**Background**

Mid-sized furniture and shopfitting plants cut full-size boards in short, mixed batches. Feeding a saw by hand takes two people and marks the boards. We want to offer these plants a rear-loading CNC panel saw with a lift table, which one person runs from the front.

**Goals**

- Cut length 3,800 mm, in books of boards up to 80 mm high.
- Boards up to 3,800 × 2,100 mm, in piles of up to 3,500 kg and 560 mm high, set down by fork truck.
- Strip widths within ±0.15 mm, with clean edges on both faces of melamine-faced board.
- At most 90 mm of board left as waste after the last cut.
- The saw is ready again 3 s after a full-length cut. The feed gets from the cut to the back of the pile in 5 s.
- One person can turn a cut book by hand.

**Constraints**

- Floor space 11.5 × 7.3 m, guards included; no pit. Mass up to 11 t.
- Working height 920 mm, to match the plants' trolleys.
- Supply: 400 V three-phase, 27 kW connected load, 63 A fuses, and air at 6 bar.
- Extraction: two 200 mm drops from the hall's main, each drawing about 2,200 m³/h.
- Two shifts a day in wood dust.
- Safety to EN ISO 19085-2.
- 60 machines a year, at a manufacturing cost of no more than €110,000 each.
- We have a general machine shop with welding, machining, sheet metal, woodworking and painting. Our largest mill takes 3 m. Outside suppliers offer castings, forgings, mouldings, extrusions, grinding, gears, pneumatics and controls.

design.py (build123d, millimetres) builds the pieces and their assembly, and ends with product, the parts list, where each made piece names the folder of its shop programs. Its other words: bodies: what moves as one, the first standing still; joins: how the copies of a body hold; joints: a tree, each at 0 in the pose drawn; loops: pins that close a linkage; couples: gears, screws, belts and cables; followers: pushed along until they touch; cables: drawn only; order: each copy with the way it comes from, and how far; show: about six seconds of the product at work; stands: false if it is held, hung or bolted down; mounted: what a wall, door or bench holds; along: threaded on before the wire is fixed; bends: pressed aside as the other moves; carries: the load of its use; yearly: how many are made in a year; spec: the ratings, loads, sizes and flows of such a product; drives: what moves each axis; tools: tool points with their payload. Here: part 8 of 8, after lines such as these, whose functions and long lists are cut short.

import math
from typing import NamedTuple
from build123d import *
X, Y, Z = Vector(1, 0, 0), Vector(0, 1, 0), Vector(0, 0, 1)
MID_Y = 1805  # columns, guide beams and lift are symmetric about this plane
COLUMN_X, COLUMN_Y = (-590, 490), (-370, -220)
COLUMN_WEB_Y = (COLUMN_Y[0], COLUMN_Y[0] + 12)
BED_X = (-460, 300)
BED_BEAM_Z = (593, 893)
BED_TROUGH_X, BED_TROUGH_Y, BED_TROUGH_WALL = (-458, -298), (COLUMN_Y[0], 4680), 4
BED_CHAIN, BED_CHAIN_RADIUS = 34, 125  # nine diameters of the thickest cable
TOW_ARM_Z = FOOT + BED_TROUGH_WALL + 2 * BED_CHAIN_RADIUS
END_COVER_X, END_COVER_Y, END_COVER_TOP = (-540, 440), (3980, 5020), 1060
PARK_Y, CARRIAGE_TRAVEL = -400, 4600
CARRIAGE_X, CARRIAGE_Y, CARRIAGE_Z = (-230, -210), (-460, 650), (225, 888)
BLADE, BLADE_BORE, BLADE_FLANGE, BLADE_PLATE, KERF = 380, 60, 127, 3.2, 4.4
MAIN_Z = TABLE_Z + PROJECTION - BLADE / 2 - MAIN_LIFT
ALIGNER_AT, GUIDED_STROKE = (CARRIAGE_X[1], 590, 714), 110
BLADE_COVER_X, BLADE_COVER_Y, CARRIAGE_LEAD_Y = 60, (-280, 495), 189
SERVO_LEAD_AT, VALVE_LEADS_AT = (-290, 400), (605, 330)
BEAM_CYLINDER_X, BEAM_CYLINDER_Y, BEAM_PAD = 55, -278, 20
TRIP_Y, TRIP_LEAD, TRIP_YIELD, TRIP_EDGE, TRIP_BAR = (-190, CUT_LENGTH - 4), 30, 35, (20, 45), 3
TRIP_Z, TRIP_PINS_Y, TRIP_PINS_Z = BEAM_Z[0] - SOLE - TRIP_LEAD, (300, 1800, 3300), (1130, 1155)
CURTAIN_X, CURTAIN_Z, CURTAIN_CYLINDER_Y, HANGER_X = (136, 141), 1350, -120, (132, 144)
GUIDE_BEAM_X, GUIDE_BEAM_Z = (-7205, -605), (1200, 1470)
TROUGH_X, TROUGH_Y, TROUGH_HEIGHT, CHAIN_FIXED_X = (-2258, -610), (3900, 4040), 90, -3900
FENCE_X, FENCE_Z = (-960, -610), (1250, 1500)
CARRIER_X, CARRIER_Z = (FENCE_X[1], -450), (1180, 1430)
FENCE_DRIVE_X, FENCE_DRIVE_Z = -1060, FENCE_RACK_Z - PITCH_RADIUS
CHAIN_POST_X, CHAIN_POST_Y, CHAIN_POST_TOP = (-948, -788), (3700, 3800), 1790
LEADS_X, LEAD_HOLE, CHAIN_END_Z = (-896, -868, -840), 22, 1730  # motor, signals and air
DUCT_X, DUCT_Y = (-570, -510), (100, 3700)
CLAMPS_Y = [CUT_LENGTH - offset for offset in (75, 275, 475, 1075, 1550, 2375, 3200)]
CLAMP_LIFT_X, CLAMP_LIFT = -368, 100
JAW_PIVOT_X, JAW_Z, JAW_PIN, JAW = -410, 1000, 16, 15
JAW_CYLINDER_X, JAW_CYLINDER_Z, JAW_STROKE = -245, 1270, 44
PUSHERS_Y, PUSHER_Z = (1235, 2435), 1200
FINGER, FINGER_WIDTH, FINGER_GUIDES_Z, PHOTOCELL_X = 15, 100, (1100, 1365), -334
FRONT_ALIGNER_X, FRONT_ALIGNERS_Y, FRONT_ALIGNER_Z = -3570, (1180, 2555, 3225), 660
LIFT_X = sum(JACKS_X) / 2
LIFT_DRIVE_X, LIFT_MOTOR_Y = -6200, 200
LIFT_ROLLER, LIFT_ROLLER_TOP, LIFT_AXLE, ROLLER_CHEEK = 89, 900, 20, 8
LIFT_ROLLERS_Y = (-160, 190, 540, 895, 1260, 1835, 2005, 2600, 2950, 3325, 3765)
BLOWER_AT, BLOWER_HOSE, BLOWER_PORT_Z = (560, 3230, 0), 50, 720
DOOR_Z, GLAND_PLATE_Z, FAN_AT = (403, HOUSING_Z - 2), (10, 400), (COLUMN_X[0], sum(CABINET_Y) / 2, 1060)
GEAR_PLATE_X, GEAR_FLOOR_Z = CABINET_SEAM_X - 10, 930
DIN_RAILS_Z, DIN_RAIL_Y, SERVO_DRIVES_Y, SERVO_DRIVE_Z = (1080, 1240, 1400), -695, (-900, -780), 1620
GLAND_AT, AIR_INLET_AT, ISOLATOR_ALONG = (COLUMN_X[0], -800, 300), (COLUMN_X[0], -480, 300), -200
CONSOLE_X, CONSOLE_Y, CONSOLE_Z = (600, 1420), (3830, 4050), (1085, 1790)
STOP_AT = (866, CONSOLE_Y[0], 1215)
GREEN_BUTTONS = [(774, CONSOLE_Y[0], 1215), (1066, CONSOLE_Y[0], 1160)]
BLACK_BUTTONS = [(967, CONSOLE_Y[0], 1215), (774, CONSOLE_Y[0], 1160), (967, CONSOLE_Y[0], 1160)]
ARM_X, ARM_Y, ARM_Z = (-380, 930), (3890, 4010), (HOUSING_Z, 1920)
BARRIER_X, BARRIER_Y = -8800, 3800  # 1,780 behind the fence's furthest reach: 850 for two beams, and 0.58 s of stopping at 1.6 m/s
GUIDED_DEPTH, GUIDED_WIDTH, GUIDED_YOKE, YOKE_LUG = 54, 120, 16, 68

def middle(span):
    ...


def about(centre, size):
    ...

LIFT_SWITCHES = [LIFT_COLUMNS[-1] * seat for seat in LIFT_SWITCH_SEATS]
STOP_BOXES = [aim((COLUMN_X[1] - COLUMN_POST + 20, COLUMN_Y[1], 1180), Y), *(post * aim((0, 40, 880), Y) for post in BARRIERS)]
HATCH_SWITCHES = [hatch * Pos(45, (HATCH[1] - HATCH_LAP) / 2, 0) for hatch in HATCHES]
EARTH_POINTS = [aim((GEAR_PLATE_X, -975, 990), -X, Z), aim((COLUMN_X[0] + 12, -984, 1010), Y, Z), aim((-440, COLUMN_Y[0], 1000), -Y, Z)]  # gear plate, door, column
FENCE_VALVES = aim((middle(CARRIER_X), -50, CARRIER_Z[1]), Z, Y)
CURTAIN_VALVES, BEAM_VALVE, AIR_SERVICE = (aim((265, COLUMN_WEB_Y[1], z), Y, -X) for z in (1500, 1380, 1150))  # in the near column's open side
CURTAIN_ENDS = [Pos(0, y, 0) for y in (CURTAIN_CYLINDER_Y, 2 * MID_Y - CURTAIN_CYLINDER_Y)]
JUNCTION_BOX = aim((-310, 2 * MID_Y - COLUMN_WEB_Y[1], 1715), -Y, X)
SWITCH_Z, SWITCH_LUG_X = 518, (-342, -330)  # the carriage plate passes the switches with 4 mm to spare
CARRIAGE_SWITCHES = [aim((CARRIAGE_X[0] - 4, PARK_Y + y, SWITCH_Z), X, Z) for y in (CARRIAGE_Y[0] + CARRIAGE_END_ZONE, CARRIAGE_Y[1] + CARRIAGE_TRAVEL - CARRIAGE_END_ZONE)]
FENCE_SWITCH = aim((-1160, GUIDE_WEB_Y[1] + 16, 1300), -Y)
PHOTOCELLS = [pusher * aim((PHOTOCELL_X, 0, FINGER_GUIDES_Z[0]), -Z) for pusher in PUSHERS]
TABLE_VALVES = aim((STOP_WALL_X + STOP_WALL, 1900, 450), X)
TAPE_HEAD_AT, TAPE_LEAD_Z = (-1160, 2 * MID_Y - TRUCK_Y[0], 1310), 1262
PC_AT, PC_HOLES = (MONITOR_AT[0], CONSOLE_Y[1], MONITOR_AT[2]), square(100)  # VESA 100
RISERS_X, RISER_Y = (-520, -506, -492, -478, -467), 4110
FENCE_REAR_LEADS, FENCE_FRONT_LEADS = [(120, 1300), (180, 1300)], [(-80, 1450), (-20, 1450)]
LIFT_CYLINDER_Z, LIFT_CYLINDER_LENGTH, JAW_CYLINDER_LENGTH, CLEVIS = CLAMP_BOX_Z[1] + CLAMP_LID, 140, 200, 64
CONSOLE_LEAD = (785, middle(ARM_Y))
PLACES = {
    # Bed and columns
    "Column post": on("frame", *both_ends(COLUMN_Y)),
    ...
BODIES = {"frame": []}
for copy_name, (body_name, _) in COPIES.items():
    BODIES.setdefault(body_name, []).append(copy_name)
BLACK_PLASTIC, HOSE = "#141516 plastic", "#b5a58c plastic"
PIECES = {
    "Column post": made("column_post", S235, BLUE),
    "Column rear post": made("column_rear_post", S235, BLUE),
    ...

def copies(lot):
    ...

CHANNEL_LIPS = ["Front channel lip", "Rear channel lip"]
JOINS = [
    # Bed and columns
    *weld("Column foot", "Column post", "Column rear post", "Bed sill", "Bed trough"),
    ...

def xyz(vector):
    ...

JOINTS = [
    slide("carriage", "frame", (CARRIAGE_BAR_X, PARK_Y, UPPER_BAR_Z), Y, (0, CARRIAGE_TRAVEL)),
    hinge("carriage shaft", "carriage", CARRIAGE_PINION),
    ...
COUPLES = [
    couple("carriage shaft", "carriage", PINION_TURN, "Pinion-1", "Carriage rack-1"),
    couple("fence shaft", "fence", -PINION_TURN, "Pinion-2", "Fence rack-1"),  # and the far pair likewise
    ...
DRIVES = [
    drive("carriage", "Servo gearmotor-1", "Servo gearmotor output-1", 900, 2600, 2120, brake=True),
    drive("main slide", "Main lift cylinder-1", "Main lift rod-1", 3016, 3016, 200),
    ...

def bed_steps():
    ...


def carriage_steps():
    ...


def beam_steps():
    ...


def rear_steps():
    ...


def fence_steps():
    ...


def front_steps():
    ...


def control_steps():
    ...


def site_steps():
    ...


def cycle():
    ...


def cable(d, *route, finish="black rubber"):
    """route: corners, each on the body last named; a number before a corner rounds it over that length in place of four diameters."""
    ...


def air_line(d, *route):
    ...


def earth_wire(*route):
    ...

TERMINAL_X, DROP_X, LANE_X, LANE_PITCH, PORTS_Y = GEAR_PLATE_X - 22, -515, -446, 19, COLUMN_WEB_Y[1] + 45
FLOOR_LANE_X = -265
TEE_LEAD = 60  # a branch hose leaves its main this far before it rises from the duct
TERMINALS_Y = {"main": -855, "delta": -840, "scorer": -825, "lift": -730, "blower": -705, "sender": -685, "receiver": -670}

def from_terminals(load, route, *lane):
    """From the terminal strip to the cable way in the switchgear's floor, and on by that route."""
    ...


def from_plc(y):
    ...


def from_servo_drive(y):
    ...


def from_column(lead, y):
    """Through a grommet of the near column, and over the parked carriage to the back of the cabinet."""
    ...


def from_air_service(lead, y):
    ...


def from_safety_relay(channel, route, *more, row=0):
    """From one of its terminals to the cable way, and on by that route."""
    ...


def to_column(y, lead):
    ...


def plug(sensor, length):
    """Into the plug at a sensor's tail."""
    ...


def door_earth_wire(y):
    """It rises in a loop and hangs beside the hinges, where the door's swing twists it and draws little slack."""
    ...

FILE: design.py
def cabinet_cables():
    breakers_y, contactors_y, (brake_y,) = ([place.position.Y for _, place in PLACES[name]] for name in ("Circuit breaker", "Contactor", "Injection brake"))
    x, isolator_y, (low, mid, high) = TERMINAL_X, DIN_RAIL_Y + ISOLATOR_ALONG, DIN_RAILS_Z
    return [
        cable(24, Vector(GLAND_AT) - X * 120, (DROP_X, *GLAND_AT[1:]), (DROP_X, GLAND_AT[1], high - 44), (GEAR_PLATE_X - 60, isolator_y + 15, high - 44)),
        cable(8, (x, isolator_y, high + 50), (x, isolator_y, high + 85), (x, breakers_y[0], high + 85), (x, breakers_y[0], high + 49)),
        *(cable(6, (x, a + 2, high + 49), (x, a + 2, high + 80), (x, b - 2, high + 80), (x, b - 2, high + 49)) for a, b in zip(breakers_y, breakers_y[1:])),
        *(cable(6, (x - 20, breakers_y[k], high - 49), (x - 20, y, mid + 43)) for k, y in zip((0, 0, 0, 1, 2, 2, 3), contactors_y)),
        *(cable(6, (x, y, mid - 43), (x, TERMINALS_Y[load], low + 35)) for y, load in zip(contactors_y, ["main", "delta", "delta", "scorer"] + 2 * ["lift"] + ["blower"])),
        *(cable(4, (x - 10, -575, mid - 50), (x - 10, TERMINALS_Y[load], low + 35)) for load in ("sender", "receiver")),
        *(cable(6, (x - 30, breaker, high + 49), (x - 30, breaker, high + 75), (x - 60, y, high + 75), (x - 60, y, SERVO_DRIVE_Z - 112)) for breaker, y in zip(breakers_y[4:], SERVO_DRIVES_Y)),
        cable(6, (x, breakers_y[-1], high - 49), (x, breakers_y[-1] + 20, mid + 62)),
        *(cable(6, (x, y, mid - half), (x, y, low + 50)) for y, half in ((-490, 62), (-565, 50))),
        *(cable(4, (x - 60, -560 + 5 * k, mid + 50), (x - 150, -560, mid + 80), (x - 150, y + 25, SERVO_DRIVE_Z - 150), (x - 150, y + 25, SERVO_DRIVE_Z - 112)) for k, y in enumerate(SERVO_DRIVES_Y)),
        *(cable(4, (x - 30, -620 + 5 * k, low + 50), (x - 160, -620, low + 80), (x - 160, y + 35, SERVO_DRIVE_Z - 150), (x - 160, y + 35, SERVO_DRIVE_Z - 112)) for k, y in enumerate(SERVO_DRIVES_Y)),
        cable(4, (x, -565, mid + 50), (x, -565, mid + 70), (x, -615, mid + 70), (x, -615, mid + 43)),
        cable(6, (x - 35, breakers_y[0], high - 49), (x - 110, breakers_y[0], high - 75), (x - 110, brake_y - 10, high - 75), (x - 35, brake_y - 10, high - 49)),
        cable(6, (x - 35, brake_y + 10, high - 49), (x - 130, brake_y + 10, high - 80), (x - 130, TERMINALS_Y["main"], low + 80), (x - 10, TERMINALS_Y["main"], low + 35)),
        earth_wire((GEAR_PLATE_X - 60, isolator_y - 15, high - 44), (-400, isolator_y - 15, high - 44), (-400, -910, low), (GEAR_PLATE_X - 55, -910, low)),
        *(earth_wire((GEAR_PLATE_X - 55, y, low), (-400, y, low), *((lug * Pos(reach, 0, rise)).position for reach, rise in ((70, 40), (40, 4), (22, 4)))) for y, lug in zip((-940, -920), EARTH_POINTS[::2])),
        door_earth_wire(-930),
        cable(4, *from_plc(-640)[:1], (-440, -640, low), (-440, -950, low + 30), "door", (COLUMN_X[0] + 35, -950, low + 30), Vector(FAN_AT) + (35, -60, 0)),
        cable(4, (x, TERMINALS_Y["lift"], low - 35), (x, TERMINALS_Y["lift"], low - 80), (x, -620, low - 80), (x, -620, low - 50)),
        air_line(12, Vector(AIR_INLET_AT) - X * 120, (DROP_X, *AIR_INLET_AT[1:]), *from_column("inlet", AIR_INLET_AT[1])[::-1], (AIR_SERVICE.position.X + 58, PORTS_Y, AIR_SERVICE.position.Z)),
    ]


def carriage_cables():
    at = lambda *points: [(x, PARK_Y + y, z) for x, y, z in points]
    high, fixed, back = TOW_ARM_Z + BED_CHAIN / 2, PARK_Y + CARRIAGE_LEAD_Y + CARRIAGE_TRAVEL / 2, CARRIAGE_X[0] - 9
    low, turn = high - 2 * BED_CHAIN_RADIUS, fixed + 2 * BED_CHAIN_RADIUS

    def chain(x):
        """The energy chain, from its fixed end in the middle of the trough to the tow arm."""
        return [BED_CHAIN_RADIUS, (x, turn, low), BED_CHAIN_RADIUS, (x, turn, high), "carriage"]

    def loop(y, lane, aside, z=high):
        """Along the trough, through the chain, and over the tow arm to the back of the carriage."""
        x = middle(BED_TROUGH_X) + lane
        return [(DROP_X, y, low), (x, y, low), *chain(x), *at((x, CARRIAGE_LEAD_Y + aside, high), (back, CARRIAGE_LEAD_Y + aside, z))]

    def to_valves(y, z):
        return at((back, 500, z), (back, y, VALVE_LEADS_AT[1]), (-190, y, VALVE_LEADS_AT[1]), (-190, y, 380))

    valves, (servo_y, servo_z) = (-195, 550), SERVO_LEAD_AT
    return [
        *(cable(BED_CHAIN, (x, fixed, low), *chain(x), *at((x, CARRIAGE_LEAD_Y + 50, high)), finish=BLACK_PLASTIC) for x in about(middle(BED_TROUGH_X), 116)),
        *(cable(13, *from_terminals(load, loop, lane, aside)[:-1], *at((x + 20, CARRIAGE_LEAD_Y + aside, high), (x + 20, CARRIAGE_LEAD_Y + aside, 380)),
                "main slide", *at((x - 35, CARRIAGE_LEAD_Y + aside, 500), (x, y, 500), (x, y, 440), (50, y, 440), (50, y, 397)))
          for load, lane, aside, x, y in (("main", -19, -14, -65, -165), ("delta", -5, 0, -80, -145))),
        cable(12, *from_terminals("scorer", loop, 9, 14)[:-1], *at((-75, 203, high)), "scorer slide", *at((-75, 240, 390), (-60, 460, 390), (0, 460, 395), (0, 460, 459))),
        cable(14, *from_servo_drive(-875), *loop(-875, -33, -40), *at((back, CARRIAGE_LEAD_Y - 40, servo_z), (back, servo_y, servo_z), (20, servo_y, servo_z), (20, -380, 312), (-55, -380, 312))),
        cable(8, *from_plc(-630), *loop(-630, 21, 28, high + 12), *to_valves(VALVE_LEADS_AT[0] - 6, high + 12)),
        air_line(10, *from_air_service("carriage", -420), *loop(-420, 33, 40), *to_valves(VALVE_LEADS_AT[0] + 6, high)),
        *(air_line(8, "carriage", *at((*valves, z), (-195, 510, z), (-195, 510, z - 160), (-195, -140, z - 160), (-195, -215, port - 40), (-177, -215, port))) for z, port in ((390, 310), (400, 500))),
        *(air_line(6, "carriage", *at((-185, 550, z), (-185, 520, z), (-185, 520, port), (-140, 377, port))) for z, port in ((410, 218), (420, 318))),
        *(air_line(6, "carriage", *at((-185, 550, z), (-185, 505, z), (-185, 505, ALIGNER_AT[2] - port), (-185, 530, ALIGNER_AT[2] - port))) for z, port in ((480, 150), (470, 10))),
        cable(5, "carriage", *at((-150, 570, 490), (-110, 570, 490), (-110, 470, 510)), "scorer slide", *at((-110, 470, 707), (-110, 371, 707))),
    ]


def along_bed(y, lane):
    """Under the rear bed beam, above the carriage's loop, to the far column."""
    x, z = LANE_X + LANE_PITCH * lane, BED_BEAM_Z[0] - 9
    return [(DROP_X, y, z), (x, y, z), (x, RISER_Y - 110, z)]


def to_far_end(y, lane):
    """And up through the end cover."""
    return [*along_bed(y, lane), *((RISERS_X[lane], RISER_Y, z) for z in (BED_BEAM_Z[0] - 40, END_COVER_TOP + 60))]


def fence_cables():
    floor, post_y = GUIDE_BEAM_Z[1] + 22, middle(CHAIN_POST_Y)

    def chain(y):
        """The energy chain, from its fixed end in the trough."""
        return [(CHAIN_FIXED_X, y, floor), 150, (-4520, y, floor), 150, (-4520, y, 1800), 600, (-2900, y, 1575), "fence", 600, (-1950, y, 1590), (CHAIN_POST_X[0] - 60, y, CHAIN_END_Z)]

    def lead(lane, z):
        x, y = LEADS_X[lane], middle(TROUGH_Y) + 20 * (lane - 1)
        return [(RISERS_X[lane], RISER_Y, 1600), (-680, RISER_Y, 1600), (-800, y, 1600), (-1000, y, floor), *chain(y),
                (x, y, CHAIN_END_Z), (x, post_y, CHAIN_END_Z), (x, post_y, z)]

    def fed_at(y, rise):
        """The clamps' like cylinders share a main hose, which runs from the valves to the furthest; the others leave it at push-in tees."""
        return FENCE_VALVES.position.Y + 60 if y == max(CLAMPS_Y) else rise - TEE_LEAD

    def hose_loop(y, slot, x, top, body, lane):
        """From the valves along the slotted duct, and over to the top of a cylinder."""
        duct_x, low, start = middle(DUCT_X) + 10 * lane, CARRIER_Z[1] + 18, 50 * round(y / 50) + slot
        return cable(10, "fence", (duct_x, fed_at(y, start), low), (duct_x, start, low), 160, (duct_x, start, 1790), body, 160, (x, y, 1790), (x, y, top))

    def rod_side_hose(y, x, radius, port, body, lane):
        """The same way, and down beside the cylinder to its lower port."""
        duct_x, low, start = middle(DUCT_X) + 10 * lane, CARRIER_Z[1] + 32, 50 * round(y / 50) - 50
        return cable(8, "fence", (duct_x, fed_at(y, start), low), (duct_x, start, low), (duct_x, start, 1550), body, (x, y - 75, 1550), (x, y - 75, port), (x, y - radius, port))

    (motor_y, motor_z), (signal_y, signal_z) = FENCE_REAR_LEADS
    (bus_y, bus_z), (air_y, air_z) = FENCE_FRONT_LEADS
    return [
        *(cable(34, *chain(y), finish=BLACK_PLASTIC) for y in about(middle(TROUGH_Y), 92)),
        cable(14, *from_servo_drive(-760), *to_far_end(-760, 0), *lead(0, motor_z), (LEADS_X[0], motor_y, motor_z), (FENCE_DRIVE_X, motor_y, motor_z),
              (FENCE_DRIVE_X, motor_y, FENCE_DRIVE_Z - 270), (FENCE_DRIVE_X, -40, FENCE_DRIVE_Z - 270)),
        cable(8, *from_plc(-600), *to_far_end(-600, 1), *lead(1, bus_z), (LEADS_X[1], bus_y, bus_z), (DUCT_X[0], bus_y, bus_z)),
        cable(12, *from_air_service("fence", -430), *to_far_end(-430, 2), *lead(2, air_z), (LEADS_X[2], air_y, air_z), (DUCT_X[0], air_y, air_z)),
        cable(5, "fence", (DUCT_X[0], bus_y, bus_z + 7), (-700, bus_y, bus_z + 7), (-700, signal_y, signal_z), (FENCE_SWITCH.position.X, signal_y, signal_z), *plug(FENCE_SWITCH, 122)),
        cable(5, "fence", (DUCT_X[0], bus_y, bus_z - 7), (-680, bus_y, bus_z - 7), (-680, signal_y + 6, signal_z), (-1000, signal_y + 6, signal_z), (-970, 400, signal_z), (-970, 3750, signal_z),
              (-1000, 3750, TAPE_LEAD_Z), *((TAPE_HEAD_AT[0], y, z) for y, z in ((3750, TAPE_LEAD_Z), (3886, TAPE_LEAD_Z), (3886, 1290)))),
        *(hose_loop(y, -100, CLAMP_LIFT_X, LIFT_CYLINDER_Z + LIFT_CYLINDER_LENGTH + 14, "fence", -1) for y in CLAMPS_Y),
        *(hose_loop(y, -100, JAW_CYLINDER_X, JAW_CYLINDER_Z + JAW_CYLINDER_LENGTH + 14, f"clamp {k}", 1) for k, y in enumerate(CLAMPS_Y, 1)),
        *(cable(8, "fence", (middle(DUCT_X), 10, z), (middle(DUCT_X), y + 15, z), (middle(DUCT_X), y + 15, 1560), (-423, y + 15, 1560), (-423, y + 15, PUSHER_Z + 160))
          for y, z in zip(PUSHERS_Y, (1459, 1441))),
        *(rod_side_hose(y, CLAMP_LIFT_X, 29, LIFT_CYLINDER_Z + 8, "fence", -1) for y in CLAMPS_Y),
        *(rod_side_hose(y, JAW_CYLINDER_X, 35, JAW_CYLINDER_Z + 8, f"clamp {k}", 1) for k, y in enumerate(CLAMPS_Y, 1)),
        *(cable(8, "fence", (middle(DUCT_X), 10, z), (middle(DUCT_X), y - 35, z), (middle(DUCT_X), y - 35, 1540), (-378, y - 25, 1540), (-378, y - 25, PUSHER_Z + 15),
                (CARRIER_X[1] + GUIDED_DEPTH, y - 25, PUSHER_Z + 15)) for y, z in zip(PUSHERS_Y, (1468, 1450))),
        *(cable(5, "fence", (middle(DUCT_X) + 10, 9, z), (middle(DUCT_X) + 10, y + 15, z), (middle(DUCT_X) + 10, y + 15, 1580), (PHOTOCELL_X, y, 1580), plug(cell, 90)[1])
          for y, z, cell in zip(PUSHERS_Y, (1483, 1473), PHOTOCELLS)),
        *(cable(30, "fence", (FENCE_X[1] - 20, y + 46, FENCE_Z[1] + 15), (FENCE_X[0], y + 46, FENCE_Z[1] + 15), (FENCE_X[0], y + 46, 1720), (-405, y + 46, 1700), finish=BLACK_PLASTIC) for y in PUSHERS_Y),
    ]

def frame_cables():
    def on_floor(y, lane):
        """Down the back of the cabinet, through the near column and out under the skirts."""
        return [(DROP_X, y, 120), (FLOOR_LANE_X, y, 70), (FLOOR_LANE_X, COLUMN_Y[1], 60), (FLOOR_LANE_X, -130 + 20 * lane, 9)]

    far_y, box, (console_x, console_y), panel_y = 2 * MID_Y - BEAM_CYLINDER_Y, JUNCTION_BOX.position, CONSOLE_LEAD, CONSOLE_Y[0] + 55
    valves, front_y, beam_valve_z = TABLE_VALVES.position + X * 18, COLUMN_WEB_Y[1] + 80, BEAM_VALVE.position.Z
    return [
        cable(16, *from_terminals("lift", on_floor, 0), (-6430, -130, 9), (-6430, -130, 290), (-6430, LIFT_MOTOR_Y - 55, 290)),
        cable(6, *from_terminals("receiver", on_floor, 1), (BARRIER_X + 200, -110, 9), (BARRIER_X, -165, 60), (BARRIER_X, -165, 370)),
        cable(6, *from_terminals("sender", on_floor, 2), (BARRIER_X + 200, -90, 9), (BARRIER_X + 200, BARRIER_Y - 120, 9), (BARRIER_X, BARRIER_Y - 25, 60), (BARRIER_X, BARRIER_Y - 25, 370)),
        cable(8, *from_plc(-570), *on_floor(-570, 3), (-3520, -70, 9), (-3520, valves.Y - 20, 9), (valves.X, valves.Y - 20, 200), (valves.X, valves.Y - 20, valves.Z - 40)),
        air_line(10, *from_air_service("table", -410), *on_floor(-410, 5), (-3500, -30, 9), (-3500, valves.Y + 20, 9), (valves.X, valves.Y + 20, 200), (valves.X, valves.Y + 20, valves.Z - 40)),
        *(air_line(6, (valves.X + dx, valves.Y + 60 * side, valves.Z), (valves.X + dx, y - 90 * side, valves.Z), (valves.X + dx, y - 90 * side, FRONT_ALIGNER_Z - port), (valves.X + dx, y - GUIDED_WIDTH / 2 * side, FRONT_ALIGNER_Z - port))
          for y in FRONT_ALIGNERS_Y for side in [math.copysign(1, y - valves.Y)] for dx, port in ((-4, 10), (4, 150))),
        cable(12, *from_terminals("blower", on_floor, 4), (FLOOR_LANE_X, 3000, 9), (BLOWER_AT[0] + 180, 3000, 9), (BLOWER_AT[0] + 180, 3000, 300), (BLOWER_AT[0] + 180, BLOWER_AT[1] - 50, 300)),
        cable(BLOWER_HOSE, (*BLOWER_AT[:2], 390), (*BLOWER_AT[:2], BLOWER_PORT_Z), (BED_X[1] + 30, BLOWER_AT[1], BLOWER_PORT_Z), finish=HOSE),
        cable(5, *from_plc(-550), (DROP_X, -550, SWITCH_Z), *plug(CARRIAGE_SWITCHES[0], 122)),
        cable(5, *from_plc(-535), *along_bed(-535, 5), (-440, 4400, 560), *plug(CARRIAGE_SWITCHES[1], 122)),
        cable(5, *from_safety_relay(-2, lambda y: [(DROP_X, y, 912)]), (0, -900, 912), *plug(HATCH_SWITCHES[0], 70)),
        cable(5, *from_safety_relay(-1, along_bed, 6), (-500, 4300, 570), (-500, 4900, 570), (-500, 4900, 940), (190, 4900, 940), *plug(HATCH_SWITCHES[1], 70)),
        cable(5, *from_safety_relay(1, to_column, "strip"), (165, -260, 1535), (122, -215, 1535), "trip bar", (122, -215, TRIP_Z + 25), (122, TRIP_Y[0], TRIP_Z + 25)),
        cable(5, *from_safety_relay(2, to_column, "stop"), (368, -190, 1080), (440, -190, 1080), (STOP_BOXES[0] * Pos(0, 35, 30)).position),
        *(cable(5, *from_safety_relay(k - 2, on_floor, lane, row=1), (BARRIER_X + 110, -130 + 20 * lane, 9), (BARRIER_X + 110, at.Y, 9), (BARRIER_X, at.Y, 80), at)
          for k, (lane, at) in enumerate(zip((2.5, 1.5), ((box * Pos(0, 35, 15)).position for box in STOP_BOXES[1:])))),
        *(cable(5, *from_safety_relay(k, on_floor, lane, row=1), (tail.X + 8 * k, -130 + 20 * lane, 9), (tail.X + 8 * k, tail.Y, 9), tail, socket)
          for k, (lane, (tail, socket)) in enumerate(zip((3.5, 4.4), (plug(switch, 122) for switch in LIFT_SWITCHES)))),
        cable(12, *from_plc(-510), *to_far_end(-510, 3), (RISERS_X[3], RISER_Y, 1600), (box.X, RISER_Y, 1600), (box.X, box.Y - 45, 1600), (box.X, box.Y - 45, box.Z - 55)),
        cable(12, (box.X + 40, box.Y - 45, box.Z - 55), (box.X + 40, box.Y - 45, 1600), (box.X + 40, RISER_Y - 40, 1600), (-460, RISER_Y - 40, 1700), (-460, RISER_Y - 40, middle(ARM_Z)),
              (-460, console_y, middle(ARM_Z)), (console_x + 3, console_y, middle(ARM_Z)), (console_x + 3, console_y, 1680), (console_x, console_y + 60, 1600), (console_x, console_y + 60, PC_AT[2] + 90)),
        cable(8, (PC_AT[0], PC_AT[1] - 70, PC_AT[2]), (PC_AT[0], CONSOLE_Y[0] + 45, PC_AT[2])),
        *(cable(4, (x, panel_y, z), (x, PC_AT[1] - 20 - 6 * k, z), (PC_AT[0] + 12 * k, PC_AT[1] - 20 - 6 * k, PC_AT[2] - 90)) for k, (x, _, z) in enumerate(GREEN_BUTTONS + BLACK_BUTTONS)),
        cable(5, *from_safety_relay(0, to_far_end, 4), (RISERS_X[4], RISER_Y, middle(ARM_Z) - 20), (RISERS_X[4], console_y, middle(ARM_Z) - 20),
              (console_x - 7, console_y, middle(ARM_Z) - 20), (console_x - 7, console_y, STOP_AT[2]), (STOP_AT[0], console_y, STOP_AT[2]), (STOP_AT[0], panel_y, STOP_AT[2])),
        air_line(10, (300, PORTS_Y - 20, AIR_SERVICE.position.Z + 25), (300, PORTS_Y - 20, beam_valve_z - 30)),
        air_line(10, (220, PORTS_Y, AIR_SERVICE.position.Z + 25), (220, PORTS_Y, 1250), (265, front_y, 1300), (265, front_y, 1420), (265, PORTS_Y, 1430), (265, PORTS_Y, CURTAIN_VALVES.position.Z - 36)),
        cable(6, *from_plc(-460), *to_column(-460, "valves"), (CURTAIN_VALVES.position.X + 59, PORTS_Y, CURTAIN_VALVES.position.Z)),
        cable(6, *from_safety_relay(2, to_column, "service", row=-1), (315, PORTS_Y, 1250), (315, PORTS_Y, AIR_SERVICE.position.Z + 25)),
        cable(6, *from_safety_relay(1, to_column, "beam", row=-1), (BEAM_VALVE.position.X + 40, PORTS_Y, beam_valve_z)),
        cable(4, *from_safety_relay(0, to_column, "strip", row=-1), (165, PORTS_Y, 1650), (BEAM_CYLINDER_X + 45, PORTS_Y + 15, 1650)),
        *(air_line(8, (x, front_y - 40, beam_valve_z + 25), (x, front_y, beam_valve_z + 25), (x, BEAM_CYLINDER_Y, port), (BEAM_CYLINDER_X + 47, BEAM_CYLINDER_Y, port)) for x, port in ((215, 1550), (235, 1760))),
        *(air_line(8, (x, front_y - 40, beam_valve_z + 25), (x, front_y, beam_valve_z + 25), (x, front_y, 1660), (x + 80, -240, 1735), (x + 80, far_y - 90, 1735), (x, far_y, port), (BEAM_CYLINDER_X + 47, far_y, port))
          for x, port in ((290, 1550), (310, 1760))),
        *(air_line(6, (x, PORTS_Y, 1536), (x, PORTS_Y, 1580), (x, CURTAIN_CYLINDER_Y, 1580), (x, CURTAIN_CYLINDER_Y, CURTAIN_Z + port), (HANGER_X[1] + GUIDED_DEPTH, CURTAIN_CYLINDER_Y, CURTAIN_Z + port))
          for x, port in ((250, 150), (260, 10))),
        *(air_line(6, (x, PORTS_Y, 1536), (x, PORTS_Y, 1600), (x, -190, 1600), (x + 140, -150, 1700), (x + 140, y, 1700), (x - 20, y, CURTAIN_Z + port), (HANGER_X[1] + GUIDED_DEPTH, y, CURTAIN_Z + port))
          for y in [CURTAIN_ENDS[1].position.Y] for x, port in ((270, 150), (280, 10))),
    ]


product = {
    "name": "Rear-loading CNC beam saw",
    "yearly": 60,
    "pieces": PIECES,
    "bodies": BODIES,
    "joins": JOINS,
    "joints": JOINTS,
    "couples": COUPLES,
    "loops": [{"between": [f"jaw {k}", f"piston {k}"], "type": "slot", "at": [JAW_CYLINDER_X, y, JAW_Z], "axis": xyz(Y), "along": xyz(X)} for k, y in enumerate(CLAMPS_Y, 1)],
    "drives": DRIVES,
    "followers": [{"joint": "trip bar", "between": ["Trip strip-1", "Front table top-1"], "toward": -1}],
    "bends": [[lip, part] for lip in copies(CHANNEL_LIPS) for part in copies(["Chip chute", "Chute prow"])],
    "tools": [{"on": "Main blade-1", "at": [0, PARK_Y, MAIN_Z + BLADE / 2], "payload_kg": 0},
              {"on": "Lift roller-6", "at": [LIFT_X, LIFT_ROLLERS_Y[5], LIFT_ROLLER_TOP], "payload_kg": 3500}],
    # 400 V, 63 A: mains, gland, fused isolator, breakers. Earth: terminal strip, a wire each to gear plate, door and column, and a core in each motor's cable.
    #   Main motor, 26 A: star-delta contactors and injection brake, two chain cables 4 x 4 mm2. Scorer, 4.5 A, and blower, 4.6 A: a contactor each, 4 x 1.5 mm2.
    #   Lift motor with brake and encoder, 8 A: reversing contactors, hybrid cable 4 x 1.5 mm2.
    #   Carriage and fence servos with brakes and encoders, 5 A and 15 A peak: a servo drive each, hybrid cable 4 x 1.5 mm2.
    # 24 V, 20 A: power supply to PLC, safety relay, fan, PC and monitor, and by the bus cables to the valve terminals and the junction box.
    #   Trim stepper, tape head, reed switches, end zone switches: inputs and outputs of the nearest of these.
    #   Four emergency stops, light barrier, hatch switches, the lift's limit switches, trip strip and the beam's height: a cable each to the safety relay.
    #   Its outputs drop the contactors, the drives' torque, the dump valve (blades sink, jaws let go) and the beam valve (the beam rises).
    #   The fence's torque goes 0.5 s after the rest, when its drive has braked it.
    #   The blades rise only with curtain and beam down and the fence at rest. While they are up, the PLC holds the lift still.
    # Air, 6 bar: inlet, service unit, valve terminals, both ports of each cylinder. The beam valve is fed ahead of the dump valve; its check valves hold the beam up when the air fails.
    "cables": cabinet_cables() + carriage_cables() + fence_cables() + frame_cables(),
    "order": bed_steps() + carriage_steps() + beam_steps() + rear_steps() + fence_steps() + front_steps() + control_steps() + site_steps(),
    "show": cycle(),
    "stands": False,
    "mounted": copies(["Column foot", "Plinth", "Lift sill", "Lift drive plate", "Air table foot", "Guard foot", "Blower", "Spiral duct"]),
    "carries": [{"on": copies("Lift roller"), "newtons": 35000}, {"on": ["Air table top-1"], "newtons": 2000}, {"on": ["Keyboard shelf-1"], "newtons": 300}],
    "spec": {"grams": 9_000_000, "volts": 400, "watts": 27000},
}
